A supplier of feed and indexing axes serves a large packaging-machine manufacturer, which reopens its supply terms every year. It needs an industrial servo motor for axes that start and stop all day, so little torque may be spent on the motor's own rotor. It will take 20,000 a year, all alike.

The motor bolts by its front face to existing machines, and one cable joins it to the drive in their cabinet. It works in dry, dusty halls at 0 to 40 °C and must turn smoothly at creep speed. After a power cut it must know its position without homing, and without a battery to replace. Fitters must be able to turn the cable outlet to suit each machine. No holding brake is needed.

The maker is an electric-motor works. This volume alone must justify any new tools, and the line has no fitters to shim or align by hand.

| Need | Target or limit |
|---|---|
| Mounting | pilot 40 j6; four M5 bolts on a 63 mm circle |
| Shaft end | 9 j6 × 20 mm, key 3 × 3 × 14 mm |
| Connection | M23 × 1 quick-lock; power and Hiperface DSL |
| Supply | 480 V, three-phase |
| Torque | 1.27 N m stall, 4.1 N m peak |
| Output | 570 W at 6,700 rpm |
| Rotor inertia | at most 3 × 10⁻⁵ kg m² |
| Shaft load at 2,000 rpm | 215 N radial at mid-extension; 90 N axial, rearward |
| Bearing life at that load | 20,000 h |
| Run-out | shaft 0.03 mm; pilot and face 0.08 mm |
| Body width | at most 62 mm |
| Height over connector | at most 105 mm |
| Length behind face, connector forward | at most 215 mm |
| Mass | at most 2 kg |
| Outlet rotation | at least 270° |
| Position memory | at least 3,000 turns |
| Protection | IP50 |

# The design

**Torque without a heavy rotor**

The inertia limit settles the proportions. Torque grows with rotor diameter squared times length, and inertia with the fourth power times length. I compare two rotors of equal torque: 25 mm across with a 75 mm stack, and 35 mm across with a 38 mm stack. The short one has about twice the inertia, (35/25)², and would pass 3 × 10⁻⁵ kg m². I take the long one. Its 24 magnets of 3.3 g at 11 mm radius give 0.96 × 10⁻⁵, the core about 0.7 × 10⁻⁵, and shaft, band and rings about 0.4 × 10⁻⁵: some 2 × 10⁻⁵ in all. The length limit has room for it.

The drive is direct, since gears would add backlash. Eight poles face twelve teeth, which cog 24 times a turn, every 15°. I split the magnets into three rows, each 5° on from the last, so that their cogging largely cancels. Two pins through the three lamination packs set these angles, so nobody aligns them by eye.

The magnets are sintered NdFeB, bonded on under a 0.3 mm glass-fibre band. At 6,700 rpm each pulls outward with 0.0033 × 0.011 × 702² = 18 N, which puts only about 3 MPa in the band. The gap to the 26 mm stator bore is 0.5 mm.

A one-piece stator would have to be wound through slot mouths 1.2 mm wide. I make twelve separate teeth, wind each in the open and close them into a ring. Each coil then holds 50 turns of 0.45 mm wire, 8 mm² of copper in about 13.5 mm² of section. Four coils in series make a phase, and the phases meet in a star.

At 0.66 N m per ampere rms, stall takes 1.9 A and peak torque at least 6.2 A. The line voltage induced at 6,700 rpm is 0.66/√3 × 702 = 267 V, well within a 480 V drive. Copper loss at stall is about 3 × 1.92² × 5.4 Ω = 60 W with a hot winding. At full speed the field alternates at 447 Hz. With 0.5 mm M400-50A sheet I estimate 43 W of core loss and a winding at 110 to 120 °C in 40 °C air. The PET slot liners, not the class 200 wire, set the ceiling, at 130 °C. That leaves 10 K on an estimate, so the heat stays open: if the test shows more than 130 °C, the motor needs thinner steel sheet or aramid liners.

**A body that grips the stator**

The heat has to leave through the housing, so the housing is shrunk over the teeth with 0.08 mm on the diameter. At 100 °C aluminium gives up 0.044 mm of that. Epoxy, cast under vacuum, then fills the slots and coil ends.

A die-cast body with 1° of draft would grow 2.5 mm per side over its 146 mm. An extrusion in 6063-T6 keeps one section, 55 mm square. Its corners are scooped so that a key reaches the M5 bolts from behind, and its ribs take the end screws. The bore steps from 47 to 48 to 49 mm toward the rear: one chucking does all three, and the first step stops the stator.

The ends have hubs, pockets and a connector pad, so they are die cast in A380. The pilot and front bearing seat are turned in one chucking, as are the rear spigot and its seat. That replaces alignment by hand.

**What the shaft load asks**

The bearings sit 138 mm apart, and the belt pulls 21 mm ahead of the front one. It therefore carries 215 × 159/138 = 248 N and the rear one 33 N. With 90 N of thrust the equivalent load on the front 6001 is about 300 N. A rating of 5.1 kN gives (5,100/300)³ million turns, or about 40,000 h at 2,000 rpm. The rear bearing is a 608.

The shaft is quenched and tempered 42CrMo4. At the inner end of the keyway I count only a 7.2 mm round. Peak torque gives 56 MPa of shear there and the belt 35 MPa of bending, about 100 MPa combined. A notch factor of 3 makes that 300 MPa, below the roughly 450 MPa that this steel bears in reversed bending.

The front bearing locates the shaft, between a circlip and a shoulder in the flange. The rear one floats against a 40 N wave spring, because aluminium grows more than steel. Its seat is bored to 22.014 mm, and an O-ring in each seat keeps the outer ring from creeping.

Beyond the spring's 40 N, rearward thrust is held only by the front journal's press fit. At the least interference, 7 µm, the pressure is about 30 MPa, and friction of 0.1 over 12 × 8 mm holds some 900 N against 90 N. This saves another ring on the shaft. Thrust above 40 N also overcomes the spring, so the shaft shifts by the front bearing's axial play and its outer ring's play beside the circlip. The buyer must say how much shift the machines allow.

**Position and one cable**

A bought optical multi-turn encoder, geared for 4,096 turns, needs no battery. It sits on a taper behind the rear bearing. Bolted rigidly to the shield, its body would fight the difference in growth between shaft and housing: 153 mm × 11.5 × 10⁻⁶ × 80 K = 0.14 mm. A flat spring-steel tether yields along the shaft and resists twist; I estimate 600 N m/rad, which puts the resonance near 1.4 kHz.

The M23 receptacle is a catalogue item that turns through 325°. A fixed elbow would need a variant for each machine. A wavy spring sleeve holds its setting, and stops protect the leads. A silicone grommet grips each lead below the swivel, so twist stays in the slack above it.

Loose phase leads beside the shaft could chafe. They run through a moulded PPS duct from the rear shield into the potting, and are soldered to a ring-shaped connection board. The data pair goes separately to the encoder as a screened cable. Earth ends on a lug with its own screw in the shield. The thermistor plugs into the encoder.

**Building and opening it**

Teeth are wound, closed into a ring and soldered to the board, and the duct slides down the leads. The warm housing goes over the ring, then the resin is cast. The rotor, with its rear bearing on, is pressed into the front bearing in the flange and enters from the front. The board's 23 mm hole lets the 22 mm bearing through. The shield follows along the leads, then grommet, connector and encoder. The base screws are reached by swinging the elbow aside.

Four screws free the rear cover, and two notches take a blade. The encoder's taper holds by itself; to force it off without loading the bearings, the hub needs a jacking thread, which isn't in the model yet. The potted winding can't be repaired.

**Against the brief**

- Mounting and connector: met, with pilot 40 j6, four holes for M5 bolts on 63 mm, and M23 × 1. Shaft end: 9 j6 × 20 mm and keyway met; the key itself is missing and must be added, unless the buyer's coupling brings it.
- Supply: the 267 V induced at top speed fits a 480 V drive; insulation to be tested.
- Stall torque and 570 W (0.81 N m at 6,700 rpm): current and voltage suffice; temperature to be tested.
- Peak torque: the shaft carries it; the current, nearer 7 A with saturation, to be tested.
- Inertia: met, about 2 × 10⁻⁵ of 3 × 10⁻⁵ kg m².
- Shaft loads: met by calculation. Bearing fatigue life: met, about 40,000 h against 20,000 h; grease life to be tested.
- Run-out and creep-speed smoothness: to be tested.
- Width: met, 55.1 of 62 mm, over the label. Height: met, 94.8 of 105 mm. Length: met, 192.5 of 215 mm.
- Mass: met. I plan on 1.6 kg; the pieces may add up to 1.76 kg, of 2 kg allowed.
- Outlet rotation: met, 325° against 270°. Position memory: met, 4,096 turns against 3,000.
- 0 to 40 °C: the rear ring still slides at 0 °C; the hot end to be tested.
- IP50: to be tested. There is no shaft seal, only the sealed bearing, but the flange has a recess for one.
- Tools and labour: no shimming or hand alignment; not costed. Whether 20,000 a year repay the dies and moulds has to be worked out before release.

design.py (build123d, millimetres) builds the pieces and their assembly, and ends with product, the parts list, where each made piece names the folder of its shop programs. Its other words: bodies: what moves as one, the first standing still; joins: how the copies of a body hold; joints: a tree, each at 0 in the pose drawn; holds_by: the pair that keeps a setting, or hand, or load; flexible: thin and springy; stops: copies that meet at the end of a range; cables: drawn only; order: each copy with the way it comes from, and how far; show: about six seconds of the product at work; stands: false if it is held, hung or bolted down; mounted: what a wall, door or bench holds; set: formed after fitting; in_place: wound, tied or threaded where it sits; yearly: how many are made in a year; spec: the ratings, loads, sizes and flows of such a product; drives: what moves each axis; tools: tool points with their payload; tolerances: datums, sizes and fits that matter, by piece. Part 1 of 2:

FILE: design.py
"""Low-inertia AC servo motor, 63 mm frame, three magnet stacks, with one swivelling M23 connector.

Motor pieces: Z runs along the shaft from the flange face to the rear, and Y is up.
Swivel pieces: Z rises from the connector pad. Plug pieces: Z runs inward from the barrel's mouth.
"""
from functools import cache
from math import atan2, cos, degrees, hypot, radians, sin, tan

from build123d import *


# Screws and seals
PITCH = {2: 0.4, 2.5: 0.45, 3: 0.5, 4: 0.7}
CLEARANCE = {2: 2.2, 2.5: 2.7, 3: 3.4, 4: 4.5}
CAP_HEAD = {2: (3.8, 1.5), 2.5: (4.5, 2), 3: (5.5, 2.5), 4: (7, 3)}  # ISO 4762: head, key
PAN_HEAD = {2: (4, 1.6), 3: (5.6, 2.4)}  # ISO 7045: head, height
SUNK_HEAD = 4.48  # ISO 10642, M2
STAR_SOCKET = (2.8, 2.05, 1.3)  # ISO 10664 no. 10: over the lobes, between them, depth
BODY_CORD, BODY_GLAND_W, BODY_GLAND_DEPTH = 1, 1.4, 0.8  # 20% squeeze
PLUG_CORD, PLUG_GLAND_W, PLUG_GLAND_DEPTH = 1.5, 2, 1.2  # 20% squeeze
LEAD_IN = 0.4
SPIGOT_PLAY = 0.04
STOCK = 0.5  # on cast faces that are machined
CAST_R = 0.6  # in cast corners

# Housing
FRAME = 55
AXIS_HEIGHT = FRAME / 2
HOUSING_FRONT, HOUSING_END = 9, 155
RIB_EDGE, RIB_R, SCOOP_R = 17.5, 1, 4.5
FLUTE_AT, FLUTE_R, FLUTE_DEPTH = 8, 4.7, 2.2
EXTRUDED_BORE, FRONT_BORE, STATOR_D, REAR_BORE = 46, 47, 48, 49
REAR_BORE_FROM = 123
FRONT_SCREWS = [(13.5, 23.4), (-13.5, 23.4), (-23.4, -13.5), (23.4, -13.5)]
REAR_SCREWS = [(24.5, 14.7), (-24.5, 14.7), (-14.7, -24.5), (14.7, -24.5)]
FRONT_THREAD, REAR_THREAD = 8.5, 7
LABEL, LABEL_T, LABEL_AT = (60, 6.5, 1), 0.1, 82

FLANGE_R, FLANGE_DRAFT = 5, 1.5
BOLT_CIRCLE, BOLT_HOLE, BOLT_CORE = 63, 5.8, 5.2
PILOT_D, PILOT_H, PILOT_LIMITS = 40, 2.5, (-0.005, 0.011)
COUNTERBORE_D, COUNTERBORE_DEPTH = 6, 4
SEAL_RECESS_D, SEAL_RECESS_END = 28.3, 2
FRONT_BEARING, FRONT_BEARING_AT = (12, 17.1, 28, 8), 7  # 6001: bore, inner ring, outside, width
FRONT_BEARING_END = FRONT_BEARING_AT + FRONT_BEARING[3]
CIRCLIP_GROOVE_D, CIRCLIP_GROOVE_W, CIRCLIP_T = 29.4, 1.3, 1.2  # DIN 472, 28
CIRCLIP_AT = FRONT_BEARING_AT - CIRCLIP_T
FLANGE_HUB_D, FLANGE_HUB_END, FLANGE_HOLE = 33, 17, 24
FLANGE_POCKET_D, FLANGE_POCKET_FLOOR = 41.6, 4.5
FLANGE_SPIGOT_END, FLANGE_GLAND_AT = 14, 10.6

# Shaft: IEC 60072-1 end 9 x 20, with an open keyway for the coupling's DIN 6885 key 3 x 3 x 14
SHAFT_D, SHAFT_OUT, SHAFT_THREAD, SHOULDER_R = 9, 20, 9, 0.6
SHAFT_LIMITS = (-0.002, 0.007)  # j6
CENTRE_OVER = 1.2  # the 60 degree centres are this much wider than the threads
KEY, KEY_GRIP, KEYWAY_DEPTH, KEYWAY_LENGTH = 3, 0.02, 1.8, 16  # P9
COLLAR_D, ROTOR_BORE, WAIST_D = 15, 12, 10.8
BEARING_GRIP = 0.009  # m5 seats for C3 bearings: the front one holds 900 N of thrust at its loosest
FRONT_JOURNAL_LIMITS, REAR_JOURNAL_LIMITS = (0.007, 0.015), (0.006, 0.012)  # m5 on the bearings' bores
ROTOR_GRIP, KNURL_DEPTH = 0.04, 0.15  # a straight knurl carries the laminations and the end rings
TAPER_D, TAPER_TIP_D, TAPER_AT, SHAFT_END, TAPER_THREAD = 8, 7, 156, 166, 9  # 1:10
REAR_BEARING, REAR_BEARING_AT = (8, 12.5, 22, 7), 145.5  # 608
REAR_BEARING_END = REAR_BEARING_AT + REAR_BEARING[3]
FRONT_SEAT_D = FRONT_BEARING[2] + 0.007  # H6
REAR_SEAT_D = REAR_BEARING[2] + 0.014  # G6: at its tightest and at 0 C the ring still slides
CREEP_GLAND_DEPTH = 0.85  # a greased O-ring in each seat, squeezed 15%, keeps the outer ring from creeping
FRONT_CREEP_AT, REAR_CREEP_AT = FRONT_BEARING_AT + FRONT_BEARING[3] / 2, REAR_BEARING_AT + REAR_BEARING[3] / 2

# Rotor: 8 poles in three rows, each a third of a cogging period on
POLES, ROWS, ROW_LENGTH, SKEW = 8, 3, 25, 5
STACK_AT, STACK = 32, ROWS * ROW_LENGTH
STACK_END = STACK_AT + STACK
LAMINATION, DIMPLE_D, DIMPLE_H, DIMPLE_GRIP = 0.5, 1.2, 0.25, 0.015  # the die stacks the sheets into packs by their half-sheared dimples
SKEW_CIRCLE, SKEW_PIN_D, SKEW_PIN_PLAY = 15.7, 1.5, 0.05  # two pins through the three packs set the skew
SKEW_HOLES = [45 + SKEW, 0, 135 - SKEW]  # a pair of holes for each row, each under a pole
CORE_D, MAGNET_T, MAGNET_ARC, MAGNET_GAP, BOND_LINE, BAND_D = 19.4, 2.5, 37, 0.2, 0.05, 25
POLE_RIB_W, POLE_RIB_H = 1.2, 0.8
MAGNET_D = CORE_D + 2 * MAGNET_T
END_RING_W, END_RING_WEB, END_RING_RECESS = 4.5, 3, 21

TEETH, STATOR_BORE = 12, 26
STATOR_GRIP = 0.08  # a housing at 100 C gives up 0.044 of it
TOOTH_W, TIP_W, TIP_BACK, YOKE_AT = 3.6, 5.6, 14.25, 20.75
TONGUE_AT, TONGUE_R = 22.7, 0.5
TOOTH_DIMPLES = [(16.5, 0), (22, 0)]
LINER_T, LINER_OVERHANG, FLAP_PLAY = 0.2, 2.5, 0.02
UNDER_FLAP_END, FLAP_LAP, EAR_W, EAR_LENGTH = 20.8, 3.5, 5, 3  # the end is a radius; the ears lie between the end turns
UNDER_FLAP_GAP = LINER_T + 2 * FLAP_PLAY
COIL_FROM, COIL_TO, COIL_GAP = TIP_BACK + LINER_T, YOKE_AT - LINER_T, UNDER_FLAP_GAP + LINER_T
COIL_INSIDE = TOOTH_W / 2 + LINER_T
WIRE_D, COIL_LEAD, LEAD_HOLE, LEAD_PROUD = 0.45, (19.3, 2.5), 1, 0.5
INSULATOR_H, CHEEK_T, CHEEK_H, BACK_T, GATE_SCAR = 8.5, 1.2, 6.5, 1.8, 0.1
RESIN_WINDOW = (4.4, 1.6, 0.5)
SLOT_ANGLE = 180 / TEETH
BOARD_AT, BOARD_T, BOARD_D, BOARD_HOLE = STACK_END + INSULATOR_H, 1.6, 46, 23
BOARD_TOP, POTTING_OVER = BOARD_AT + BOARD_T, 3.5
PHASE_PADS, PHASE_HOLE = [(4.6, 15.3), (0, 15.3), (-4.6, 15.3)], 1.2  # U, V, W
SENSOR_R, SENSOR_ANGLE, SENSOR_D, SENSOR_LENGTH, SENSOR_HOLE = 19.5, 75, 1.6, 2.5, 1.8

# Leads, and the duct that takes them from the potting through the rear shield
POWER_LEAD_D, DATA_CABLE_D, SENSOR_CABLE_D, CORE_WIRE_D = 1.5, 2.2, 1.4, 0.7
DUCT_FOOT, DUCT_NOSE = (17, 8, 17.2), (11, 5, 17.8)  # width, height, distance from the axis
DUCT_WALL, DUCT_LIFT, DUCT_FLANGE, DUCT_FLANGE_AT, DUCT_FLANGE_T = 1, 1, (21, 10, 2), 16.8, 1.2
DUCT_PEGS, PEG_D, PEG_HOLE, PEG_SHOULDER = [(8, 13.3), (-8, 13.3)], 1.4, 1.5, 2.4

# Rear shield and encoder cover
LOBES_END, SHIELD_END, SHELL_D, SHELL_DRAFT = 161.5, 190, 52.2, 1
PAD_W, PAD_R, SWIVEL_AT = 33, 3, 171
PAD_HOLE, PAD_HOLE_DEPTH = 15, 7
GROMMET_D, GROMMET_T, GROMMET_SQUEEZE, GROMMET_GRIP = 20, 2.5, 0.5, 0.1
GROMMET_CIRCLE, GROMMET_ANGLES, GROMMET_DATA = 7.2, [210, 260, 310, 0], (0, 2.5)  # U, V, W, earth; the data cable
SHIELD_SPIGOT_AT, SHIELD_GLAND_AT, SHIELD_POCKET_D = 150, 152, 43.6
SHIELD_HUB_D, SHIELD_HUB_AT, SPRING_SEAT, SHIELD_HOLE = 27, 144, 154.5, 15
CAVITY_D, CAVITY_FLOOR, CAVITY_DRAFT, MOUTH_D = 46.4, 159, 1.7, 47
LOBE_EDGE_R, LOBE_BLEND_R = 0.5, 0.6
WINDOW_PLAY = 1.7  # round the duct's nose, at the window's wide end
COVER_SCREWS = [(10.3, 17.9), (-10.3, 17.9), (-10.3, -17.9), (10.3, -17.9)]
COVER_BOSS, COVER_THREAD, COVER_D, COVER_T, COVER_SPIGOT, COVER_HOLLOW = 4, 5, 50.4, 2.5, 3.5, 36
COVER_GLAND_AT, COVER_WALL, COVER_EDGE_R = 187.7, 2, 0.8
PRY_W, PRY_H, PRY_AT = 5, 1, 24.05  # two notches for a blade, outside the seal
MOUTH_AT = SHIELD_END - COVER_SPIGOT - BODY_GLAND_DEPTH  # an O-ring on each boss seals its screw hole
EARTH_AT, EARTH_ANGLE, LUG_T, LUG_LENGTH, LUG_AXIS, WASHER_T = (-16, 5), 50, 0.6, 8, 1.4, 0.4

# Encoder and tether
ENCODER_D, ENCODER_AT, ENCODER_END, ENCODER_HUB_D, ENCODER_SEAT = 35, 164, 178, 11, 169
ENCODER_CIRCLE, ENCODER_ANGLE, ENCODER_THREAD, ENCODER_FOOT_D, ENCODER_FOOT_H = 28, 55, 6, 5.6, 1
DATA_PLUG, SENSOR_PLUG = (6.25, (-9, -6)), (3.75, (9, -6))  # width and place; both go in from the open rear
PLUG_T, PLUG_H, PLUG_GRIP, SOCKET_WALL, SOCKET_H, MATED_H = 2.4, 5.7, 0.02, 0.9, 4.2, 7.3
ENCODER_BACK = ENCODER_END + BOARD_T
TETHER_T, TETHER_LEAF, TETHER_RING, TETHER_HOLE, TETHER_STRUT, TETHER_R = 0.4, 1.6, 19.6, 12.2, 4, 0.4
TETHER_SCREW, TETHER_ANGLE, TETHER_EYE_WALL = 19.7, 30, 1.1
TETHER_SEAT = ENCODER_AT - TETHER_T

# The bought receptacle: base and swivel
BASE, BASE_R, BASE_H, BASE_EAR, BASE_SCREW, BASE_SCALLOP = 28, 2.7, 12.5, 5.3, 22.6, 6.2
BASE_THREAD = 5.5
BASE_SHOULDER = [(12.5, 10.6), (15.3, 8.8), (16.8, BASE_EAR)]
NECK_D, NECK_FOOT, SWIVEL_RANGE = 25, BASE_H + 0.05, 325
STOP_ARC = (360 - SWIVEL_RANGE) / 2
JOURNAL_D, JOURNAL_AT, JOURNAL_PLAY, JOURNAL_GLAND_AT = 22, 7.2, 0.08, 8
TUBE_D, TUBE_BORE, BASE_FLOOR, RECESS_D = 16, 13, 2.5, 18.4
FLARE_H, FLARE_OUT, FLARE_GAP = 1.2, 1.4, 0.1
LUG_AT = 4.7  # lug and stop meet on 3.4 mm2
SLEEVE_H, SLEEVE_T, SLEEVE_WAVES, SLEEVE_SQUEEZE = 2, 0.4, 6, 0.1  # 60 N a wave; about 1.3 N m with the O-ring
BASE_SEAL = 22

# The bought receptacle: elbow, barrel and insert, M23 x 1 quick-lock, 4 + 5 poles
PLUG_HEIGHT, ELBOW_D, ELBOW_FRONT, ELBOW_HALF, ELBOW_BACK_R, ELBOW_CROWN_R = 26.6, 26.2, 20, 12.9, 10.5, 2
ELBOW_RIBS = [(4.5, 13.2), (7.8, 11), (10, 9), (11.6, 6.8)]  # half width, height over the plug axis
SEAM_AT, SEAM_SLANT, SEAM_W = -1, 48, 0.3  # where the shell's two halves meet
PANEL_FROM, PANEL_TO, PANEL_ARC, PANEL_DROOP, PANEL_DEPTH = 25.7, 30.3, 44, 8, 0.4  # a sunk panel in each cheek
ELBOW_BORE, ELBOW_BORE_END = 19, 8.5
CHIN_AT, CHIN_DROP, CHIN_W = 15.5, 13.6, 6
MOUTH_OUT, NOSE_D, THREAD_D, THREAD_FROM, THREAD_TO, RELIEF_W = 39, 21.4, 23, 5, 13, 2
COLLAR_AT, BARREL_COLLAR_D, BARREL_SHOULDER = 17, 26, MOUTH_OUT - ELBOW_FRONT
LOCK_FLATS, LOCK_FLAT_AT = [90, 210, 330], 10.8
BARREL_BORE, BARREL_END, BARREL_SEAT_END = 20, 30, 31.6  # screwed 11 deep into the elbow
SHROUD_BORE, CARRIER_FACE, TOWER_H, TOWER_WALL, POLARISING_KEY = 17.8, 12, 3, 0.5, (3, 1.4)
INSERT_PLAY, INSERT_KEY_W, INSERT_KEY_AT, INSERT_KEY_ANGLE = 0.2, 2.5, 8.2, 30
LATCH_ANGLES, LATCH_W, LATCH_T, LATCH_FROM, LATCH_BARB, LATCH_SLIT = [90, 212, 328], 2.6, 0.8, 22, 0.5, 0.5
CARRIER_END = BARREL_SEAT_END - INSERT_PLAY
POWER_PINS, EARTH_PIN = [(6.4, -0.4), (3.1, 4.9), (-3.1, 4.9)], (-6.4, -0.4)  # U, V, W; earth
SIGNAL_PINS = [(0, 0), (0, -3.7), (0, -7.3), (-3.5, -5.8)]  # brake pair (spare), data pair
SPARE_CAVITY = (3.5, -5.8)
POWER_PIN, SIGNAL_PIN = (2, 2.6, 3.2, 1.5), (1, 1.6, 2, 0.8)  # contact, its chamber, collar, crimp bore
EARTH_TIP, POWER_TIP, SIGNAL_TIP, PIN_STEP = 0.5, 2, 2.5, 9  # behind the mouth: the key leads, then earth makes
PIN_COLLAR_AT, PIN_COLLAR, PIN_END, CRIMP_DEPTH, PIN_PLAY = 16, 1, 23.5, 4, 0.12
LEAF_T, LEAF_W, LEAF_ARC, LEAF_DOME, LEAF_SQUEEZE = 0.5, 6, 48, 1.2, 0.3  # the earth spring presses with about 20 N


def polar(r, angle):
    return r * cos(radians(angle)), r * sin(radians(angle))


def lean(depth, angle):
    return depth * tan(radians(angle))


def turned(*points):
    """A solid of revolution about Z through (radius, z) corners."""
    with BuildPart() as part:
        with BuildSketch(Plane.XZ):
            Polygon(*points, align=None)
        revolve(axis=Axis.Z)
    return part.part


def ring(bore, d, z0, z1):
    return turned((bore / 2, z0), (d / 2, z0), (d / 2, z1), (bore / 2, z1))


def drafted(d, z0, z1, angle):
    """A round boss or core that is d across at z0 and narrows toward z1."""
    return turned((0, z0), (d / 2, z0), (d / 2 - lean(abs(z1 - z0), angle), z1), (0, z1))


def drafted_prism(outline, z0, z1, angle):
    """An outline that has its size at z0 and narrows toward z1."""
    with BuildPart() as part:
        extrude(Pos(Z=z0) * outline, z1 - z0)
        walls = part.faces() - part.faces().filter_by(Axis.Z)
        draft(walls, Plane((0, 0, z0), z_dir=(0, 0, z1 - z0)), angle)
    return part.part


def sector(r0, r1, z0, z1, arc, angle=0):
    with BuildPart() as part:
        with BuildSketch(Plane.XZ.rotated((0, 0, angle - arc / 2))):
            Polygon((r0, z0), (r1, z0), (r1, z1), (r0, z1), align=None)
        revolve(axis=Axis.Z, revolution_arc=arc)
    return part.part


def circles_at(part, z):
    """The round edges that lie at z, smallest first."""
    return part.edges().filter_by(GeomType.CIRCLE).filter_by_position(Axis.Z, z - 0.01, z + 0.01).sort_by(SortBy.RADIUS)


def drill_depth(d, thread):
    return thread + 2 * PITCH[d]


def tapped(d, thread):
    """A blind tapped hole that runs down from z = 0."""
    core, depth = (d - PITCH[d]) / 2, drill_depth(d, thread)
    return turned((0, 0), (d / 2, 0), (d / 2, -thread), (core, -thread), (core, -depth), (0, -depth - lean(core, 20)))


def facing(z, way):
    """Places a hole or screw in a face at z that looks along +Z (way 1) or -Z (way -1)."""
    return Location((0, 0, z), (0, 0 if way > 0 else 180, 0))


def pattern(points, z, way):
    return [Pos(x, y) * facing(z, way) for x, y in points]


ON_FACE = (Align.CENTER, Align.CENTER, Align.MIN)
BOLTS = [polar(BOLT_CIRCLE / 2, 45 + 90 * k) for k in range(4)]
ENCODER_SCREWS = [polar(ENCODER_CIRCLE / 2, ENCODER_ANGLE + turn) for turn in (0, 180)]
TETHER_SCREWS = [polar(TETHER_SCREW, TETHER_ANGLE + turn) for turn in (180, 0)]
ROTOR_DIMPLES = [polar(SKEW_CIRCLE / 2, angle) for angle in (90, 270)]
ROTOR_HOLES = [polar(SKEW_CIRCLE / 2, angle + turn) for angle in SKEW_HOLES for turn in (0, 180)]
GROMMET_LEADS = [polar(GROMMET_CIRCLE / 2, angle) for angle in GROMMET_ANGLES]
SENSOR = polar(SENSOR_R, SENSOR_ANGLE)
BASE_SCREWS = [(x * BASE_SCREW / 2, y * BASE_SCREW / 2) for x, y in ((1, 1), (-1, 1), (-1, -1), (1, -1))]
PAD = Plane(origin=(0, AXIS_HEIGHT, SWIVEL_AT), x_dir=(-1, 0, 0), z_dir=(0, 1, 0)).location
PLUG = Plane(origin=(0, -MOUTH_OUT, PLUG_HEIGHT), x_dir=(-1, 0, 0), z_dir=(0, 1, 0)).location
LEAF = Location((0, 0, PIN_END - LEAF_W), (0, 0, degrees(atan2(*EARTH_PIN[::-1]))))


# ---------------------------------------------------------------- housing and end shields

@cache
def ribbed_outline():
    """The housing's section: corners scooped out for the bolts, two flutes in each side and in the underside."""
    flute = FRAME / 2 - FLUTE_DEPTH + FLUTE_R
    with BuildSketch() as outline:
        Rectangle(FRAME, FRAME)
        with GridLocations(2 * RIB_EDGE + FRAME, 2 * RIB_EDGE + FRAME, 2, 2):
            RectangleRounded(FRAME, FRAME, SCOOP_R, mode=Mode.SUBTRACT)
        with GridLocations(2 * flute, 2 * FLUTE_AT, 2, 2):
            Circle(FLUTE_R, mode=Mode.SUBTRACT)
        with Locations((FLUTE_AT, -flute), (-FLUTE_AT, -flute)):
            Circle(FLUTE_R, mode=Mode.SUBTRACT)
        fillet([v for v in outline.vertices() if max(abs(v.X), abs(v.Y)) > FRAME / 2 - 0.01], RIB_R)
    return outline.sketch


def make_housing():
    front, stator, rear = FRONT_BORE / 2, STATOR_D / 2, REAR_BORE / 2
    with BuildPart() as part:
        extrude(Pos(Z=HOUSING_FRONT) * ribbed_outline(), HOUSING_END - HOUSING_FRONT)
        add(turned((0, HOUSING_FRONT), (front + LEAD_IN, HOUSING_FRONT), (front, HOUSING_FRONT + 1), (front, STACK_AT),
                   (stator, STACK_AT), (stator, REAR_BORE_FROM - 2), (rear, REAR_BORE_FROM), (rear, HOUSING_END - 1),
                   (rear + LEAD_IN, HOUSING_END), (0, HOUSING_END)), mode=Mode.SUBTRACT)
        with Locations(pattern(FRONT_SCREWS, HOUSING_FRONT, -1)):
            add(tapped(3, FRONT_THREAD), mode=Mode.SUBTRACT)
        with Locations(pattern(REAR_SCREWS, HOUSING_END, 1)):
            add(tapped(2.5, REAR_THREAD), mode=Mode.SUBTRACT)
    return part.part


def creep_gland(seat, z):
    return ring(0, seat + 2 * CREEP_GLAND_DEPTH, z - BODY_GLAND_W / 2, z + BODY_GLAND_W / 2)


def flange_casting():
    face, back, hub_end = -STOCK, HOUSING_FRONT + STOCK, FLANGE_HUB_END
    hub, pocket, spigot, bore = FLANGE_HUB_D / 2, FLANGE_POCKET_D / 2, FRONT_BORE / 2 + STOCK, FRONT_BEARING[2] / 2 - 0.2
    with BuildPart() as part:
        with BuildSketch(Plane.XY.offset(face)):
            RectangleRounded(FRAME, FRAME, FLANGE_R)
        extrude(amount=back - face, taper=FLANGE_DRAFT)
        add(drafted(PILOT_D + 2 * STOCK, face, face - PILOT_H, 3))
        add(drafted(2 * spigot, back, FLANGE_SPIGOT_END, 2.5))
        add(drafted(2 * pocket, FLANGE_SPIGOT_END, FLANGE_POCKET_FLOOR, 3), mode=Mode.SUBTRACT)
        add(drafted(2 * hub, hub_end, FLANGE_POCKET_FLOOR, -2.7))
        fillet(circles_at(part, FLANGE_POCKET_FLOOR), 1)
        fillet([circles_at(part, z)[-1] for z in (face, back)], CAST_R)
        add(drafted(2 * bore, face - PILOT_H, FRONT_BEARING_END - STOCK, 2), mode=Mode.SUBTRACT)
        add(drafted(FLANGE_HOLE - 2 * STOCK, FRONT_BEARING_END - STOCK, hub_end, 3), mode=Mode.SUBTRACT)
        with Locations(BOLTS):
            add(drafted(BOLT_CORE, back, face, 3), mode=Mode.SUBTRACT)
        with Locations([(x, -y) for x, y in FRONT_SCREWS]):  # cored out under the ribs that have no screw
            add(drafted(4, back, 2.5, 4), mode=Mode.SUBTRACT)
        with Locations(FRONT_SCREWS):
            add(drafted(COUNTERBORE_D - STOCK, face, COUNTERBORE_DEPTH - STOCK, 5), mode=Mode.SUBTRACT)
    return part.part


def make_front_flange():
    pilot, recess, seat, spigot = PILOT_D / 2, SEAL_RECESS_D / 2, FRONT_SEAT_D / 2, (FRONT_BORE - SPIGOT_PLAY) / 2
    with BuildPart() as part:
        add(flange_casting())
        add(turned((FRAME, 0), (pilot, 0), (pilot, LEAD_IN - PILOT_H), (pilot - LEAD_IN, -PILOT_H), (recess + 0.2, -PILOT_H),
                   (recess, 0.2 - PILOT_H), (recess, SEAL_RECESS_END), (seat, SEAL_RECESS_END + LEAD_IN), (seat, FRONT_BEARING_END),
                   (FLANGE_HOLE / 2, FRONT_BEARING_END), (FLANGE_HOLE / 2, FLANGE_HUB_END + 1), (spigot - LEAD_IN, FLANGE_HUB_END + 1),
                   (spigot - LEAD_IN, FLANGE_SPIGOT_END), (spigot, FLANGE_SPIGOT_END - LEAD_IN), (spigot, HOUSING_FRONT),
                   (FRAME, HOUSING_FRONT)), mode=Mode.INTERSECT)
        add(ring(0, CIRCLIP_GROOVE_D, CIRCLIP_AT, CIRCLIP_AT + CIRCLIP_GROOVE_W), mode=Mode.SUBTRACT)
        add(creep_gland(FRONT_BEARING[2], FRONT_CREEP_AT), mode=Mode.SUBTRACT)
        add(ring(FRONT_BORE - 2 * BODY_GLAND_DEPTH, FRAME, FLANGE_GLAND_AT, FLANGE_GLAND_AT + BODY_GLAND_W), mode=Mode.SUBTRACT)
        with Locations(BOLTS):
            Hole(BOLT_HOLE / 2)
        with Locations(pattern(FRONT_SCREWS, 0, -1)):
            CounterBoreHole(CLEARANCE[3] / 2, COUNTERBORE_D / 2, COUNTERBORE_DEPTH)
    return part.part


def shield_cavity():
    """The encoder's room, less the bosses for the cover screws and the pads for the tether."""
    mouth = SHIELD_END + STOCK
    with BuildPart() as room:
        with BuildSketch(Plane.XY.offset(mouth).reverse()) as outline:
            Circle(CAVITY_D / 2)
            for x, y in COVER_SCREWS:
                SlotCenterPoint((1.2 * x, 1.2 * y), (x, y), COVER_BOSS, mode=Mode.SUBTRACT)
            fillet([v for v in outline.vertices() if hypot(v.X, v.Y) > CAVITY_D / 2 - 0.01 and abs(v.Y) > 1], 1.8)
        extrude(amount=mouth - CAVITY_FLOOR, taper=CAVITY_DRAFT)
        fillet(room.edges().group_by(Axis.Z)[0], CAST_R)
        with BuildSketch(Plane.XY.offset(CAVITY_FLOOR)):
            for x, y in TETHER_SCREWS:
                SlotCenterPoint((1.2 * x, 1.2 * y), (x, y), CLEARANCE[2] + 2 * TETHER_EYE_WALL + 0.6)
        extrude(amount=TETHER_SEAT - CAVITY_FLOOR, taper=4.5, mode=Mode.SUBTRACT)
    return room.part


def shield_lobes():
    """The flange that repeats the housing's outline; its back has a rounded edge and blends into the round shell."""
    face = HOUSING_END - STOCK
    shell = SHELL_D / 2 - lean(LOBES_END - face, SHELL_DRAFT)
    with BuildPart() as lobes:
        add(drafted_prism(ribbed_outline(), face, LOBES_END, 2))
        fillet(lobes.edges().group_by(Axis.Z)[-1], LOBE_EDGE_R)
    with BuildPart() as blend:
        add(ring(2 * shell - 1, 2 * (shell + LOBE_BLEND_R) - 0.3, LOBES_END, LOBES_END + 0.8 * LOBE_BLEND_R))
        with Locations((0, 0, LOBES_END + LOBE_BLEND_R - 0.02)):
            Torus(shell + LOBE_BLEND_R - 0.05, LOBE_BLEND_R, mode=Mode.SUBTRACT)
        extrude(lobes.faces().sort_by(Axis.Z)[-1], LOBE_BLEND_R, mode=Mode.INTERSECT)
    return lobes.part + blend.part


def shield_casting():
    face, end = HOUSING_END - STOCK, SHIELD_END + STOCK
    with BuildPart() as part:
        with BuildSketch(Plane.XY.offset(face)) as shell:
            Circle(SHELL_D / 2)
            RectangleRounded(PAD_W, AXIS_HEIGHT + 0.9, PAD_R, align=(Align.CENTER, Align.MIN))
            fillet([v for v in shell.vertices() if 1 < v.Y < AXIS_HEIGHT - PAD_R], 2)
        extrude(amount=end - face, taper=SHELL_DRAFT)
        fillet(part.edges().group_by(Axis.Z)[-1], 1.2)
        add(shield_lobes())
        add(drafted(REAR_BORE + 2 * STOCK, face, SHIELD_SPIGOT_AT, 2.5))
        add(drafted(SHIELD_POCKET_D, SHIELD_SPIGOT_AT, face, 4.5), mode=Mode.SUBTRACT)
        add(drafted(SHIELD_HUB_D, SHIELD_HUB_AT, face, -3))
        fillet([edge for edge in circles_at(part, face) if edge.is_closed], CAST_R)
        add(drafted(REAR_BEARING[2] - STOCK, SHIELD_HUB_AT, SPRING_SEAT - STOCK, 3), mode=Mode.SUBTRACT)
        add(shield_cavity(), mode=Mode.SUBTRACT)
        add(drafted(SHIELD_HOLE, face, SPRING_SEAT - 1, -5), mode=Mode.SUBTRACT)
        add(drafted(SHIELD_HOLE, face, CAVITY_FLOOR, -5), mode=Mode.SUBTRACT)
        with BuildSketch(Plane(facing(CAVITY_FLOOR, -1))):  # the window for the lead duct
            with Locations((0, DUCT_NOSE[2])):
                SlotOverall(DUCT_NOSE[0] + WINDOW_PLAY, DUCT_NOSE[1] + WINDOW_PLAY)
        extrude(amount=CAVITY_FLOOR - face, taper=4.5, mode=Mode.SUBTRACT)
    return part.part


def make_rear_shield():
    spigot, seat, mouth = (REAR_BORE - SPIGOT_PLAY) / 2, REAR_SEAT_D / 2, MOUTH_D / 2
    with BuildPart() as part:
        add(shield_casting())
        add(turned((0, SHIELD_HUB_AT - 1), (spigot - LEAD_IN, SHIELD_HUB_AT - 1), (spigot - LEAD_IN, SHIELD_SPIGOT_AT),
                   (spigot, SHIELD_SPIGOT_AT + LEAD_IN), (spigot, HOUSING_END), (FRAME, HOUSING_END), (FRAME, SHIELD_END),
                   (mouth + 0.3, SHIELD_END), (mouth, SHIELD_END - 0.7), (mouth, MOUTH_AT), (0, MOUTH_AT)), mode=Mode.INTERSECT)
        add(turned((0, SHIELD_HUB_AT), (seat + LEAD_IN, SHIELD_HUB_AT), (seat, SHIELD_HUB_AT + LEAD_IN), (seat, SPRING_SEAT),
                   (0, SPRING_SEAT)), mode=Mode.SUBTRACT)
        add(ring(REAR_BORE - 2 * BODY_GLAND_DEPTH, FRAME, SHIELD_GLAND_AT, SHIELD_GLAND_AT + BODY_GLAND_W), mode=Mode.SUBTRACT)
        add(creep_gland(REAR_BEARING[2], REAR_CREEP_AT), mode=Mode.SUBTRACT)
        split(bisect_by=Plane(PAD), keep=Keep.BOTTOM)
        with Locations(PAD):
            add(ring(0, PAD_HOLE, -PAD_HOLE_DEPTH, 0), mode=Mode.SUBTRACT)
            add(ring(0, GROMMET_D, -GROMMET_T, 0), mode=Mode.SUBTRACT)
            with Locations(BASE_SCREWS):
                add(tapped(3, BASE_THREAD), mode=Mode.SUBTRACT)
        with Locations(REAR_SCREWS):
            add(ring(0, CLEARANCE[2.5], HOUSING_END, LOBES_END), mode=Mode.SUBTRACT)
        with Locations(pattern(COVER_SCREWS, MOUTH_AT, 1)):
            add(tapped(2, COVER_THREAD), mode=Mode.SUBTRACT)
        with Locations(TETHER_SCREWS):
            add(ring(0, 2, HOUSING_END - STOCK, TETHER_SEAT), mode=Mode.SUBTRACT)
        with Locations(EARTH_AT):
            add(ring(0, 3, HOUSING_END - STOCK, CAVITY_FLOOR), mode=Mode.SUBTRACT)
    return part.part


def pry_notches():
    with BuildPart() as notches:
        with BuildSketch(Plane.XY.offset(SHIELD_END - STOCK)):
            with PolarLocations(PRY_AT, 2):
                Rectangle(PRY_W, PRY_W + 0.2, align=(Align.MIN, Align.CENTER))
        extrude(amount=STOCK + PRY_H, taper=4)
    return notches.part


def cover_casting():
    face, top, tip = SHIELD_END - STOCK, SHIELD_END + COVER_T, SHIELD_END - COVER_SPIGOT
    with BuildPart() as part:
        add(drafted(COVER_D, face, top, 3))
        fillet(part.edges().sort_by(Axis.Z)[-1], COVER_EDGE_R)
        add(drafted(MOUTH_D + 2 * STOCK, face, tip, 3))
        add(drafted(COVER_HOLLOW, tip, top - COVER_WALL, 5), mode=Mode.SUBTRACT)
        fillet(circles_at(part, top - COVER_WALL), 1)
        add(pry_notches(), mode=Mode.SUBTRACT)
    return part.part


def make_encoder_cover():
    spigot, top, tip = (MOUTH_D - SPIGOT_PLAY) / 2, SHIELD_END + COVER_T, SHIELD_END - COVER_SPIGOT
    with BuildPart() as part:
        add(cover_casting())
        add(turned((spigot - LEAD_IN, tip), (spigot, tip + LEAD_IN), (spigot, SHIELD_END), (FRAME, SHIELD_END), (FRAME, tip)), mode=Mode.SUBTRACT)
        add(ring(MOUTH_D - 2 * BODY_GLAND_DEPTH, FRAME, COVER_GLAND_AT, COVER_GLAND_AT + BODY_GLAND_W), mode=Mode.SUBTRACT)
        with Locations(pattern(COVER_SCREWS, top, 1)):
            CounterSinkHole(CLEARANCE[2] / 2, SUNK_HEAD / 2, counter_sink_angle=90)
    return part.part


def make_grommet():
    """A tapered bung, pressed into the pad under the base. It grips each lead in a hole of its own, so that twist and slack stay above it."""
    with BuildPart() as part:
        add(turned((0, 0), (GROMMET_D / 2, 0), (GROMMET_D / 2 + GROMMET_SQUEEZE, GROMMET_T), (0, GROMMET_T)))
        for places, d in ((GROMMET_LEADS, POWER_LEAD_D), (GROMMET_DATA, DATA_CABLE_D)):
            with Locations(places):
                Hole((d - GROMMET_GRIP) / 2)
        chamfer(circles_at(part, 0), LEAD_IN)
    return part.part


def make_rating_label():
    with BuildPart() as part:
        with BuildSketch():
            RectangleRounded(*LABEL)
        extrude(amount=LABEL_T)
    return part.part


# ---------------------------------------------------------------- rotor

def shaft_steps():
    """Diameter, start and end of the shaft's cylinders, from the drive end to the taper."""
    return [(SHAFT_D, -SHAFT_OUT, 0),
            (FRONT_BEARING[0] + BEARING_GRIP, 0, FRONT_BEARING_END),
            (COLLAR_D, FRONT_BEARING_END, STACK_AT - END_RING_WEB),
            (ROTOR_BORE + ROTOR_GRIP, STACK_AT - END_RING_WEB, STACK_END + END_RING_W),
            (WAIST_D, STACK_END + END_RING_W, REAR_BEARING_AT),
            (REAR_BEARING[0] + BEARING_GRIP, REAR_BEARING_AT, TAPER_AT)]


def make_shaft():
    with BuildPart() as part:
        for d, z0, z1 in shaft_steps():
            add(ring(0, d, z0, z1))
        chamfer([circles_at(part, z)[-1] for z in (-SHAFT_OUT, 0, STACK_END + END_RING_W, REAR_BEARING_AT)], LEAD_IN)
        fillet(circles_at(part, 0)[0], SHOULDER_R)
        add(turned((0, TAPER_AT), (TAPER_D / 2, TAPER_AT), (TAPER_TIP_D / 2, SHAFT_END), (0, SHAFT_END)))
        for z, way, d, thread in ((-SHAFT_OUT, -1, 3, SHAFT_THREAD), (SHAFT_END, 1, 4, TAPER_THREAD)):
            with Locations(facing(z, way)):
                add(tapped(d, thread), mode=Mode.SUBTRACT)
                add(drafted(d + CENTRE_OVER, 0, -2, 30), mode=Mode.SUBTRACT)
        with BuildSketch(Plane.XZ.offset(SHAFT_D / 2 - KEYWAY_DEPTH)):
            with Locations((0, -SHAFT_OUT)):
                SlotOverall(2 * KEYWAY_LENGTH, KEY - KEY_GRIP, rotation=90)
        extrude(amount=KEY, mode=Mode.SUBTRACT)
    return part.part


def lamination(outline, dimples, last):
    """Each sheet's dimples enter the next one. A pack's last sheet is pierced instead, which parts it from the next pack."""
    with BuildPart() as part:
        extrude(outline, LAMINATION)
        with Locations(dimples):
            if last:
                Hole(DIMPLE_D / 2)
            else:
                add(ring(0, DIMPLE_D + DIMPLE_GRIP, LAMINATION, LAMINATION + DIMPLE_H))
                add(ring(0, DIMPLE_D, 0, DIMPLE_H), mode=Mode.SUBTRACT)
    return part.part


def rotor_outline():
    with BuildSketch() as outline:
        Circle(CORE_D / 2)
        with PolarLocations(CORE_D / 2, POLES, 180 / POLES):
            Rectangle(2 * POLE_RIB_H, POLE_RIB_W)
        fillet([v for v in outline.vertices() if hypot(v.X, v.Y) > CORE_D / 2 + 0.1], 0.3)
        Circle(ROTOR_BORE / 2, mode=Mode.SUBTRACT)
        with Locations(ROTOR_HOLES):
            Circle((SKEW_PIN_D + SKEW_PIN_PLAY) / 2, mode=Mode.SUBTRACT)
    return outline.sketch


def make_rotor_lamination():
    return lamination(rotor_outline(), ROTOR_DIMPLES, last=False)


def make_rotor_end_lamination():
    return lamination(rotor_outline(), ROTOR_DIMPLES, last=True)


def make_skew_pin():
    with BuildPart() as part:
        add(ring(0, SKEW_PIN_D, SKEW_PIN_PLAY, STACK - SKEW_PIN_PLAY))
        chamfer(part.edges().filter_by(GeomType.CIRCLE), 0.3)
    return part.part


def make_magnet():
    return sector(CORE_D / 2 + BOND_LINE, MAGNET_D / 2, MAGNET_GAP / 2, ROW_LENGTH - MAGNET_GAP / 2, MAGNET_ARC)


def make_band():
    return ring(MAGNET_D, BAND_D, -END_RING_WEB, STACK + END_RING_WEB)


def make_end_ring():
    """Clamps the stack, closes the rows of magnets, and takes the balancing putty inside its rim."""
    bore, recess, rim = ROTOR_BORE / 2, END_RING_RECESS / 2, MAGNET_D / 2
    return turned((bore + 0.3, 0), (rim, 0), (rim, END_RING_W - LEAD_IN), (rim - LEAD_IN, END_RING_W), (recess, END_RING_W),
                  (recess, END_RING_WEB), (bore, END_RING_WEB), (bore, 0.3))


def make_balance_weight():
    return sector(END_RING_RECESS / 2 - 2, END_RING_RECESS / 2, END_RING_WEB, END_RING_W, 40)


# ---------------------------------------------------------------- stator

def slot_edge(x, gap=COIL_GAP):
    """How far from its tooth's middle, at x, a face lies that keeps this gap to the middle of the slot."""
    return lean(x, SLOT_ANGLE) - gap / cos(radians(SLOT_ANGLE))


def slot_point(r, gap):
    """The point at radius r along the middle of the slot, set off by gap toward the tooth."""
    return tuple(Vector(r, -gap).rotate(Axis.Z, SLOT_ANGLE))[:2]


@cache
def tooth_outline():
    """One twelfth of the core along +X: tip, tooth and yoke, with a tongue on one side and a groove on the other."""
    far = STATOR_D / 2 + 1
    half = [(1, TIP_W / 2), (TIP_BACK, TIP_W / 2), (TIP_BACK, TOOTH_W / 2), (YOKE_AT, TOOTH_W / 2),
            (YOKE_AT, slot_edge(YOKE_AT, 0)), (far, slot_edge(far, 0))]
    with BuildSketch() as outline:
        Polygon(*[(x, -y) for x, y in half], *half[::-1], align=None)
        fillet([v for v in outline.vertices() if abs(v.Y) < TOOTH_W / 2 + 0.01], 2 * LINER_T)
        Circle((STATOR_D + STATOR_GRIP) / 2, mode=Mode.INTERSECT)
        Circle(STATOR_BORE / 2, mode=Mode.SUBTRACT)
        with Locations(polar(TONGUE_AT, SLOT_ANGLE)):
            Circle(TONGUE_R)
        with Locations(polar(TONGUE_AT, -SLOT_ANGLE)):
            Circle(TONGUE_R, mode=Mode.SUBTRACT)
    return outline.sketch


def make_stator_lamination():
    return lamination(tooth_outline(), TOOTH_DIMPLES, last=False)


def make_stator_end_lamination():
    return lamination(tooth_outline(), TOOTH_DIMPLES, last=True)


def make_insulator():
    """Stands on the end of a tooth: a foot between the liners, a round saddle with a resin window, and two cheeks."""
    shoulder = Plane.XY.offset(LINER_OVERHANG)
    cheeks = [(COIL_FROM - CHEEK_T / 2, CHEEK_T, 2 * slot_edge(COIL_FROM - CHEEK_T), CHEEK_H),
              (COIL_TO + BACK_T / 2, BACK_T, 2 * slot_edge(COIL_TO), INSULATOR_H)]
    with BuildPart() as part:
        with BuildSketch(Plane.YZ.offset(cheeks[0][0])):
            with Locations((0, LINER_OVERHANG)):
                Circle(COIL_INSIDE)
        extrude(amount=cheeks[1][0] - cheeks[0][0])
        split(bisect_by=shoulder)
        for x, thickness, width, height in cheeks:
            with BuildSketch(shoulder):
                with Locations((x, 0)):
                    Rectangle(thickness, width)
            extrude(amount=height - LINER_OVERHANG, taper=1)
        with BuildSketch():
            for x, thickness, width, _ in cheeks:
                with Locations((x, 0)):
                    Rectangle(thickness, width)
            with Locations(((COIL_FROM + COIL_TO) / 2, 0)):
                Rectangle(COIL_TO - COIL_FROM, 2 * COIL_INSIDE)
            add(tooth_outline(), mode=Mode.INTERSECT)
        extrude(amount=LINER_OVERHANG)
        with BuildSketch():
            with Locations(((COIL_FROM + COIL_TO) / 2, 0)):
                RectangleRounded(*RESIN_WINDOW)
        extrude(amount=CHEEK_H, mode=Mode.SUBTRACT)
    return part.part


def ear_section():
    with BuildSketch() as section:
        with Locations(Rot(Z=SLOT_ANGLE) * Pos(UNDER_FLAP_END, -UNDER_FLAP_GAP)):
            Rectangle(EAR_W, LINER_T, align=Align.MAX)
    return section.sketch


def make_slot_liner():
    """Lines one flank of a tooth. After winding, its legs are folded over the coil, where they overlap and shut it in."""
    over_end = UNDER_FLAP_END - FLAP_LAP

    def skin(depth):
        tip, yoke, flank = TIP_BACK + depth, YOKE_AT - depth, TOOTH_W / 2 + depth
        under, over = UNDER_FLAP_GAP + depth, FLAP_PLAY + depth
        return [slot_point(UNDER_FLAP_END, under), (tip, slot_edge(tip, under)), (tip, flank),
                (yoke, flank), (yoke, slot_edge(yoke, over)), slot_point(over_end, over)]

    with BuildPart() as part:
        with BuildSketch():
            with BuildLine():
                FilletPolyline(skin(0), radius=2 * LINER_T)
                FilletPolyline(skin(LINER_T), radius=LINER_T)
                for end in (0, -1):
                    Line(skin(0)[end], skin(LINER_T)[end])
            make_face()
        extrude(amount=STACK / 2 + LINER_OVERHANG, both=True)
        extrude(ear_section(), STACK / 2 + LINER_OVERHANG + EAR_LENGTH, both=True)
    return part.part


def coil_side(inside):
    """The section of the turns on one side of a tooth."""
    with BuildSketch() as section:
        Polygon((COIL_FROM, inside), (COIL_TO, inside), (COIL_TO, slot_edge(COIL_TO)), (COIL_FROM, slot_edge(COIL_FROM)), align=None)
        if inside:
            chamfer(section.vertices(), LINER_T)
    return section.sketch


def coil_leads():
    return [(COIL_LEAD[0], side * COIL_LEAD[1]) for side in (-1, 1)]


def make_coil():
    end = STACK + LINER_OVERHANG
    with BuildPart() as part:
        extrude(Pos(Z=-LINER_OVERHANG) * coil_side(COIL_INSIDE), end + LINER_OVERHANG)
        mirror(about=Plane.XZ)
        revolve(Pos(Z=end) * coil_side(COIL_INSIDE), Axis((0, 0, end), (1, 0, 0)), 180)
        revolve(Pos(Z=-LINER_OVERHANG) * coil_side(COIL_INSIDE), Axis((0, 0, -LINER_OVERHANG), (-1, 0, 0)), 180)
        with Locations(coil_leads()):
            add(ring(0, WIRE_D, end + 2, STACK + INSULATOR_H))
            add(ring(0, 2 * WIRE_D, STACK + INSULATOR_H, STACK + INSULATOR_H + BOARD_T + LEAD_PROUD))  # doubled over and tinned
    return part.part


def potting_cap(d):
    """The resin round the coil ends at one end of the stack."""
    with BuildPart() as wound_end:
        revolve(Pos(Z=LINER_OVERHANG) * coil_side(0), Axis((0, 0, LINER_OVERHANG), (1, 0, 0)))
        for x, way, thickness, width, height in ((COIL_FROM, -1, CHEEK_T + 1, slot_edge(COIL_FROM - CHEEK_T), CHEEK_H),
                                                 (COIL_TO, 1, BACK_T, slot_edge(COIL_TO) + 0.02, INSULATOR_H + 1)):
            with Locations((x + way * thickness / 2, 0)):
                Box(thickness, 2 * width, 2 * height)
    with BuildPart() as cap:
        add(ring(STATOR_BORE, d, LINER_OVERHANG, INSULATOR_H))
        with BuildSketch():
            Circle(d / 2)
            RegularPolygon(COIL_TO + BACK_T + GATE_SCAR, TEETH, major_radius=False, rotation=SLOT_ANGLE, mode=Mode.SUBTRACT)
        extrude(amount=LINER_OVERHANG)
        with PolarLocations(0, TEETH):
            add(wound_end.part, mode=Mode.SUBTRACT)
        with BuildSketch(Plane.XY.offset(LINER_OVERHANG)):  # the liners' ears
            with PolarLocations(UNDER_FLAP_END - EAR_W / 2, TEETH, SLOT_ANGLE), GridLocations(0, COIL_GAP + UNDER_FLAP_GAP, 1, 2):
                Rectangle(EAR_W, LINER_T + 2 * FLAP_PLAY)
        extrude(amount=EAR_LENGTH, mode=Mode.SUBTRACT)
    return cap.part


def slot_resin():
    """The section of the resin in the slots: their mouths, and the gaps between the liners."""
    lined = [(x, slot_edge(x, UNDER_FLAP_GAP)) for x in (TIP_BACK, YOKE_AT)]
    with BuildSketch() as section:
        Circle(UNDER_FLAP_END - FLAP_LAP)
        Circle(STATOR_BORE / 2, mode=Mode.SUBTRACT)
        with PolarLocations(0, TEETH):
            Polygon(*[(x, -y) for x, y in lined], *lined[::-1], align=None, mode=Mode.SUBTRACT)
        with PolarLocations(TIP_BACK, TEETH):
            Rectangle(TOOTH_W, TIP_W, mode=Mode.SUBTRACT)
    return section.sketch


def make_potting():
    """Cast under vacuum, so that it fills the slots and the turns. It buries the board, the soldered leads and the duct's flange."""
    board, top = BOARD_AT - STACK_AT, BOARD_TOP - STACK_AT
    with BuildPart() as part:
        add(ring(BOARD_HOLE, STATOR_D, top, top + POTTING_OVER))
        with Locations((0, 0, top)):
            add(make_lead_duct(), mode=Mode.SUBTRACT)
        for places, d in ((PHASE_PADS, POWER_LEAD_D), (SENSOR, SENSOR_D)):
            with Locations(places):
                Hole(d / 2)
        with PolarLocations(0, TEETH), Locations(coil_leads()):
            add(ring(0, 2 * WIRE_D, top, top + LEAD_PROUD), mode=Mode.SUBTRACT)
        add(ring(BOARD_D, STATOR_D, board, top))
        with Locations(facing(STACK, 1)):
            add(potting_cap(STATOR_D))
        extrude(Pos(Z=-LINER_OVERHANG) * slot_resin(), STACK + 2 * LINER_OVERHANG, dir=(0, 0, 1))
        with Locations(facing(0, -1)):
            add(potting_cap(FRONT_BORE))
        with PolarLocations(0, TEETH), Locations(coil_leads()):
            add(ring(0, WIRE_D, STACK + LINER_OVERHANG + 2, board), mode=Mode.SUBTRACT)
        with Locations(SENSOR):
            add(ring(0, SENSOR_D, board - SENSOR_LENGTH, board), mode=Mode.SUBTRACT)
    return part.part


def make_connection_board():
    with BuildPart() as part:
        with BuildSketch():
            Circle(BOARD_D / 2)
            Circle(BOARD_HOLE / 2, mode=Mode.SUBTRACT)
            with PolarLocations(0, TEETH), Locations(coil_leads()):
                Circle(LEAD_HOLE / 2, mode=Mode.SUBTRACT)
            for places, hole in ((SENSOR, SENSOR_HOLE), (PHASE_PADS, PHASE_HOLE), (DUCT_PEGS, PEG_HOLE)):
                with Locations(places):
                    Circle(hole / 2, mode=Mode.SUBTRACT)
        extrude(amount=BOARD_T)
    return part.part


def make_thermistor():
    return ring(0, SENSOR_D, -SENSOR_LENGTH, 0)


def duct_taper(inset):
    with BuildPart() as part:
        for z, (width, height, at) in ((DUCT_LIFT, DUCT_FOOT), (CAVITY_FLOOR - BOARD_TOP, DUCT_NOSE)):
            with BuildSketch(Plane.XY.offset(z)):
                with Locations((0, at)):
                    SlotOverall(width - 2 * inset, height - 2 * inset)
        loft(ruled=True)
    return part.part


def make_lead_duct():
    """Shuts the phase and thermistor leads off from shaft and bearing. It stands on two pegs in the board, and its nose enters the shield."""
    with BuildPart() as part:
        with BuildSketch(Plane.XY.offset(DUCT_LIFT)):
            with Locations((0, DUCT_FLANGE_AT)):
                RectangleRounded(*DUCT_FLANGE)
        extrude(amount=DUCT_FLANGE_T, taper=1)
        add(duct_taper(0))
        add(duct_taper(DUCT_WALL), mode=Mode.SUBTRACT)
        fillet(part.edges().group_by(Axis.Z)[-1], 0.3)
        with Locations(DUCT_PEGS):
            add(drafted(PEG_SHOULDER, DUCT_LIFT, 0, 1))
            add(drafted(PEG_D, 0, -BOARD_T, 2))
    return part.part


# ---------------------------------------------------------------- encoder

def make_encoder_body():
    with BuildPart() as part:
        add(ring(ENCODER_HUB_D + 0.1, ENCODER_D, ENCODER_AT + ENCODER_FOOT_H, ENCODER_END))
        add(ring(0, ENCODER_D - 3, ENCODER_END - 5, ENCODER_END), mode=Mode.SUBTRACT)
        with Locations(pattern(ENCODER_SCREWS, ENCODER_AT, -1)):
            add(ring(0, ENCODER_FOOT_D, -ENCODER_FOOT_H, 0))
            add(tapped(3, ENCODER_THREAD), mode=Mode.SUBTRACT)
    return part.part

def make_encoder_hub():
    """The hollow hub with its taper socket and code disc."""
    with BuildPart() as part:
        add(ring(CLEARANCE[4], ENCODER_HUB_D, TAPER_AT + 1, ENCODER_END + 1))
        add(ring(ENCODER_HUB_D, ENCODER_D - 5, ENCODER_END - 3, ENCODER_END - 2))
        add(turned((0, TAPER_AT), (TAPER_D / 2, TAPER_AT), (TAPER_TIP_D / 2, SHAFT_END), (TAPER_TIP_D / 2, SHAFT_END + 0.5),
                   (0, SHAFT_END + 0.5)), mode=Mode.SUBTRACT)
        add(ring(0, 7.6, ENCODER_SEAT, SHIELD_END), mode=Mode.SUBTRACT)
    return part.part


def keyed_plug(width, place, under=0):
    """A plug on the encoder's back; its latch is also its key."""
    with BuildPart() as part:
        with BuildSketch(Plane((*place, ENCODER_BACK + MATED_H))):
            Rectangle(width - under, PLUG_T - under)
            with Locations((0, -PLUG_T / 2)):
                Rectangle(2, SOCKET_WALL)
        extrude(amount=-PLUG_H)
    return part.part


def make_encoder_plug():
    return keyed_plug(*DATA_PLUG)


def make_thermistor_plug():
    return keyed_plug(*SENSOR_PLUG)


def make_encoder_board():
    with BuildPart() as part:
        add(ring(ENCODER_HUB_D + 2, ENCODER_D, ENCODER_END, ENCODER_BACK))
        with Locations((0, 0, ENCODER_BACK)), PolarLocations(12, 3, 30, 180):
            Box(5, 5, 1, align=ON_FACE)
        for width, place in (DATA_PLUG, SENSOR_PLUG):
            with Locations((*place, ENCODER_BACK)):
                Box(width + 2 * SOCKET_WALL, PLUG_T + 2 * SOCKET_WALL, SOCKET_H, align=ON_FACE)
            add(keyed_plug(width, place, PLUG_GRIP), mode=Mode.SUBTRACT)
    return part.part


def make_tether():
    """A flat cross flexure. A ring floats on two leaves from the shield, and two more, square to them, hold the encoder.
    It has 600 N m/rad in torsion (1.4 kHz), and gives 0.5 along the shaft with 1 N and 0.03 across it with 3 N."""
    corners = [(shield[0], encoder[1]) for shield, encoder in zip(TETHER_SCREWS, ENCODER_SCREWS)]
    with BuildPart() as part:
        with BuildSketch():
            Circle(TETHER_RING / 2)
            SlotCenterPoint((0, 0), Vector(corners[0]) * (1 - 1 / hypot(*corners[0])), TETHER_STRUT)
            Circle(TETHER_HOLE / 2, mode=Mode.SUBTRACT)
            for screws, d in ((TETHER_SCREWS, 2), (ENCODER_SCREWS, 3)):
                for corner, screw in zip(corners, screws):
                    SlotCenterPoint((Vector(corner) + Vector(screw)) / 2, screw, TETHER_LEAF)
                with Locations(screws):
                    Circle(CLEARANCE[d] / 2 + TETHER_EYE_WALL)
                    Circle(CLEARANCE[d] / 2, mode=Mode.SUBTRACT)
        extrude(amount=TETHER_T)
        fillet(part.faces().filter_by(GeomType.PLANE).edges().filter_by(Axis.Z), TETHER_R)
    return part.part


# ---------------------------------------------------------------- the bought receptacle

def make_connector_base():
    journal, tube, sleeve_top = JOURNAL_D / 2, (TUBE_D + JOURNAL_PLAY) / 2, BASE_FLOOR + SLEEVE_H
    with BuildPart() as part:
        with BuildSketch(Plane.XZ):
            with BuildLine():
                ThreePointArc(*BASE_SHOULDER)
                Polyline(BASE_SHOULDER[2], (BASE, BASE_EAR), (BASE, 0), (0, 0), (0, BASE_H), (NECK_D / 2 - 0.1, BASE_H), BASE_SHOULDER[0])
            make_face()
        revolve(axis=Axis.Z)
        with BuildSketch():
            RectangleRounded(BASE, BASE, BASE_R)
        extrude(amount=BASE_H, taper=1, mode=Mode.INTERSECT)
        with Locations(BASE_SCREWS):
            add(drafted(BASE_SCALLOP, BASE_EAR, BASE_H, -2), mode=Mode.SUBTRACT)
            Hole(CLEARANCE[3] / 2)
        add(turned((0, 0), (tube + FLARE_OUT, 0), (tube, FLARE_H), (tube, BASE_FLOOR), (RECESS_D / 2, BASE_FLOOR), (RECESS_D / 2, sleeve_top),
                   (journal, sleeve_top), (journal, BASE_H - 0.3), (journal + 0.3, BASE_H), (0, BASE_H)), mode=Mode.SUBTRACT)
        add(ring(BASE_SEAL - 0.4, BASE_SEAL - 0.4 + 2 * PLUG_GLAND_W, 0, PLUG_GLAND_DEPTH), mode=Mode.SUBTRACT)
        add(sector(RECESS_D / 2, journal + 0.5, sleeve_top, JOURNAL_AT - 0.2, STOP_ARC, 90))  # the stop
    return part.part


def shell_rib(half, height):
    """The section of a rib along the elbow, over the plug axis or under it."""
    foot = half + lean(abs(height), 8)
    with BuildSketch() as section:
        Polygon(*[(-foot, 0), (foot, 0), (half, height), (-half, height)][::1 if height > 0 else -1], align=None)
    return section.sketch


def elbow_shell():
    """The outside above the base: the ribbed hood with its rounded back, on the neck."""
    with BuildPart() as plan:
        with BuildSketch(Plane.XY.offset(PLUG_HEIGHT + ELBOW_RIBS[0][1])):
            with Locations((0, ELBOW_HALF)):
                RectangleRounded(2 * ELBOW_HALF, FRAME, ELBOW_BACK_R, align=(Align.CENTER, Align.MAX))
        extrude(amount=-FRAME)
        fillet(plan.edges().group_by(Axis.Z)[-1], ELBOW_CROWN_R)
    with BuildPart() as part:
        with BuildSketch(Plane(PLUG).offset(BARREL_SHOULDER)):
            Circle(ELBOW_D / 2)
            add([shell_rib(*rib) for rib in [*ELBOW_RIBS, (CHIN_W / 2, -CHIN_DROP)]])
        extrude(amount=FRAME)
        add(plan.part, mode=Mode.INTERSECT)
        add(turned((0, PLUG_HEIGHT), (NECK_D / 2 + 0.2, PLUG_HEIGHT), (NECK_D / 2, NECK_FOOT), (0, NECK_FOOT)))
    return part.part


def make_elbow():
    journal, tube, bore = (JOURNAL_D - JOURNAL_PLAY) / 2, TUBE_D / 2, TUBE_BORE / 2
    spread, shell = FLARE_OUT * (1 - FLARE_GAP / FLARE_H), elbow_shell()
    under_skin = scale(shell, 1 - 2 * SEAM_W / ELBOW_D, about=(0, 0, PLUG_HEIGHT))
    with BuildPart() as seam:
        with Locations(Location((0, SEAM_AT, PLUG_HEIGHT), (SEAM_SLANT, 0, 0))):
            Box(FRAME, FRAME, SEAM_W)
        add(under_skin, mode=Mode.SUBTRACT)
    with BuildPart() as room:
        add(ring(0, ELBOW_BORE, BARREL_SHOULDER, MOUTH_OUT + ELBOW_BORE_END))
        fillet(room.edges().sort_by(Axis.Z)[-1], 4)
        add(ring(0, THREAD_D, BARREL_SHOULDER, BARREL_SEAT_END))
    with BuildPart() as part:
        add(shell)
        add(seam.part, mode=Mode.SUBTRACT)
        add(turned((0, NECK_FOOT), (journal, NECK_FOOT), (journal, JOURNAL_AT + 0.3), (journal - 0.3, JOURNAL_AT), (tube, JOURNAL_AT),
                   (tube, FLARE_H), (tube + spread, FLARE_GAP), (0, FLARE_GAP)))
        add(sector(tube - 0.5, journal - 0.3, LUG_AT, JOURNAL_AT, STOP_ARC, -90))
        add(ring(JOURNAL_D - 2 * PLUG_GLAND_DEPTH, BASE, JOURNAL_GLAND_AT, JOURNAL_GLAND_AT + PLUG_GLAND_W), mode=Mode.SUBTRACT)
        add(turned((0, 0), (bore + spread, 0), (bore, FLARE_H), (bore, PLUG_HEIGHT), (0, PLUG_HEIGHT)), mode=Mode.SUBTRACT)
        with Locations(PLUG):
            add(room.part, mode=Mode.SUBTRACT)
            for angle in (-PANEL_DROOP, 180 + PANEL_DROOP):
                add(sector(ELBOW_D / 2 - PANEL_DEPTH, BASE, PANEL_FROM, PANEL_TO, PANEL_ARC, angle), mode=Mode.SUBTRACT)
        with Locations((0, -CHIN_AT)):
            add(ring(0, 2, PLUG_HEIGHT - CHIN_DROP, PLUG_HEIGHT), mode=Mode.SUBTRACT)
    return part.part


def insert_key(play=0):
    """The rib in the barrel that takes the plug's twist from the insert."""
    with BuildPart() as part:
        with Locations(Rot(Z=INSERT_KEY_ANGLE) * Pos(INSERT_KEY_AT - play, 0, COLLAR_AT)):
            Box(2, INSERT_KEY_W + play, (CARRIER_END if play else BARREL_END) - COLLAR_AT, align=(Align.MIN, Align.CENTER, Align.MIN))
    return part.part
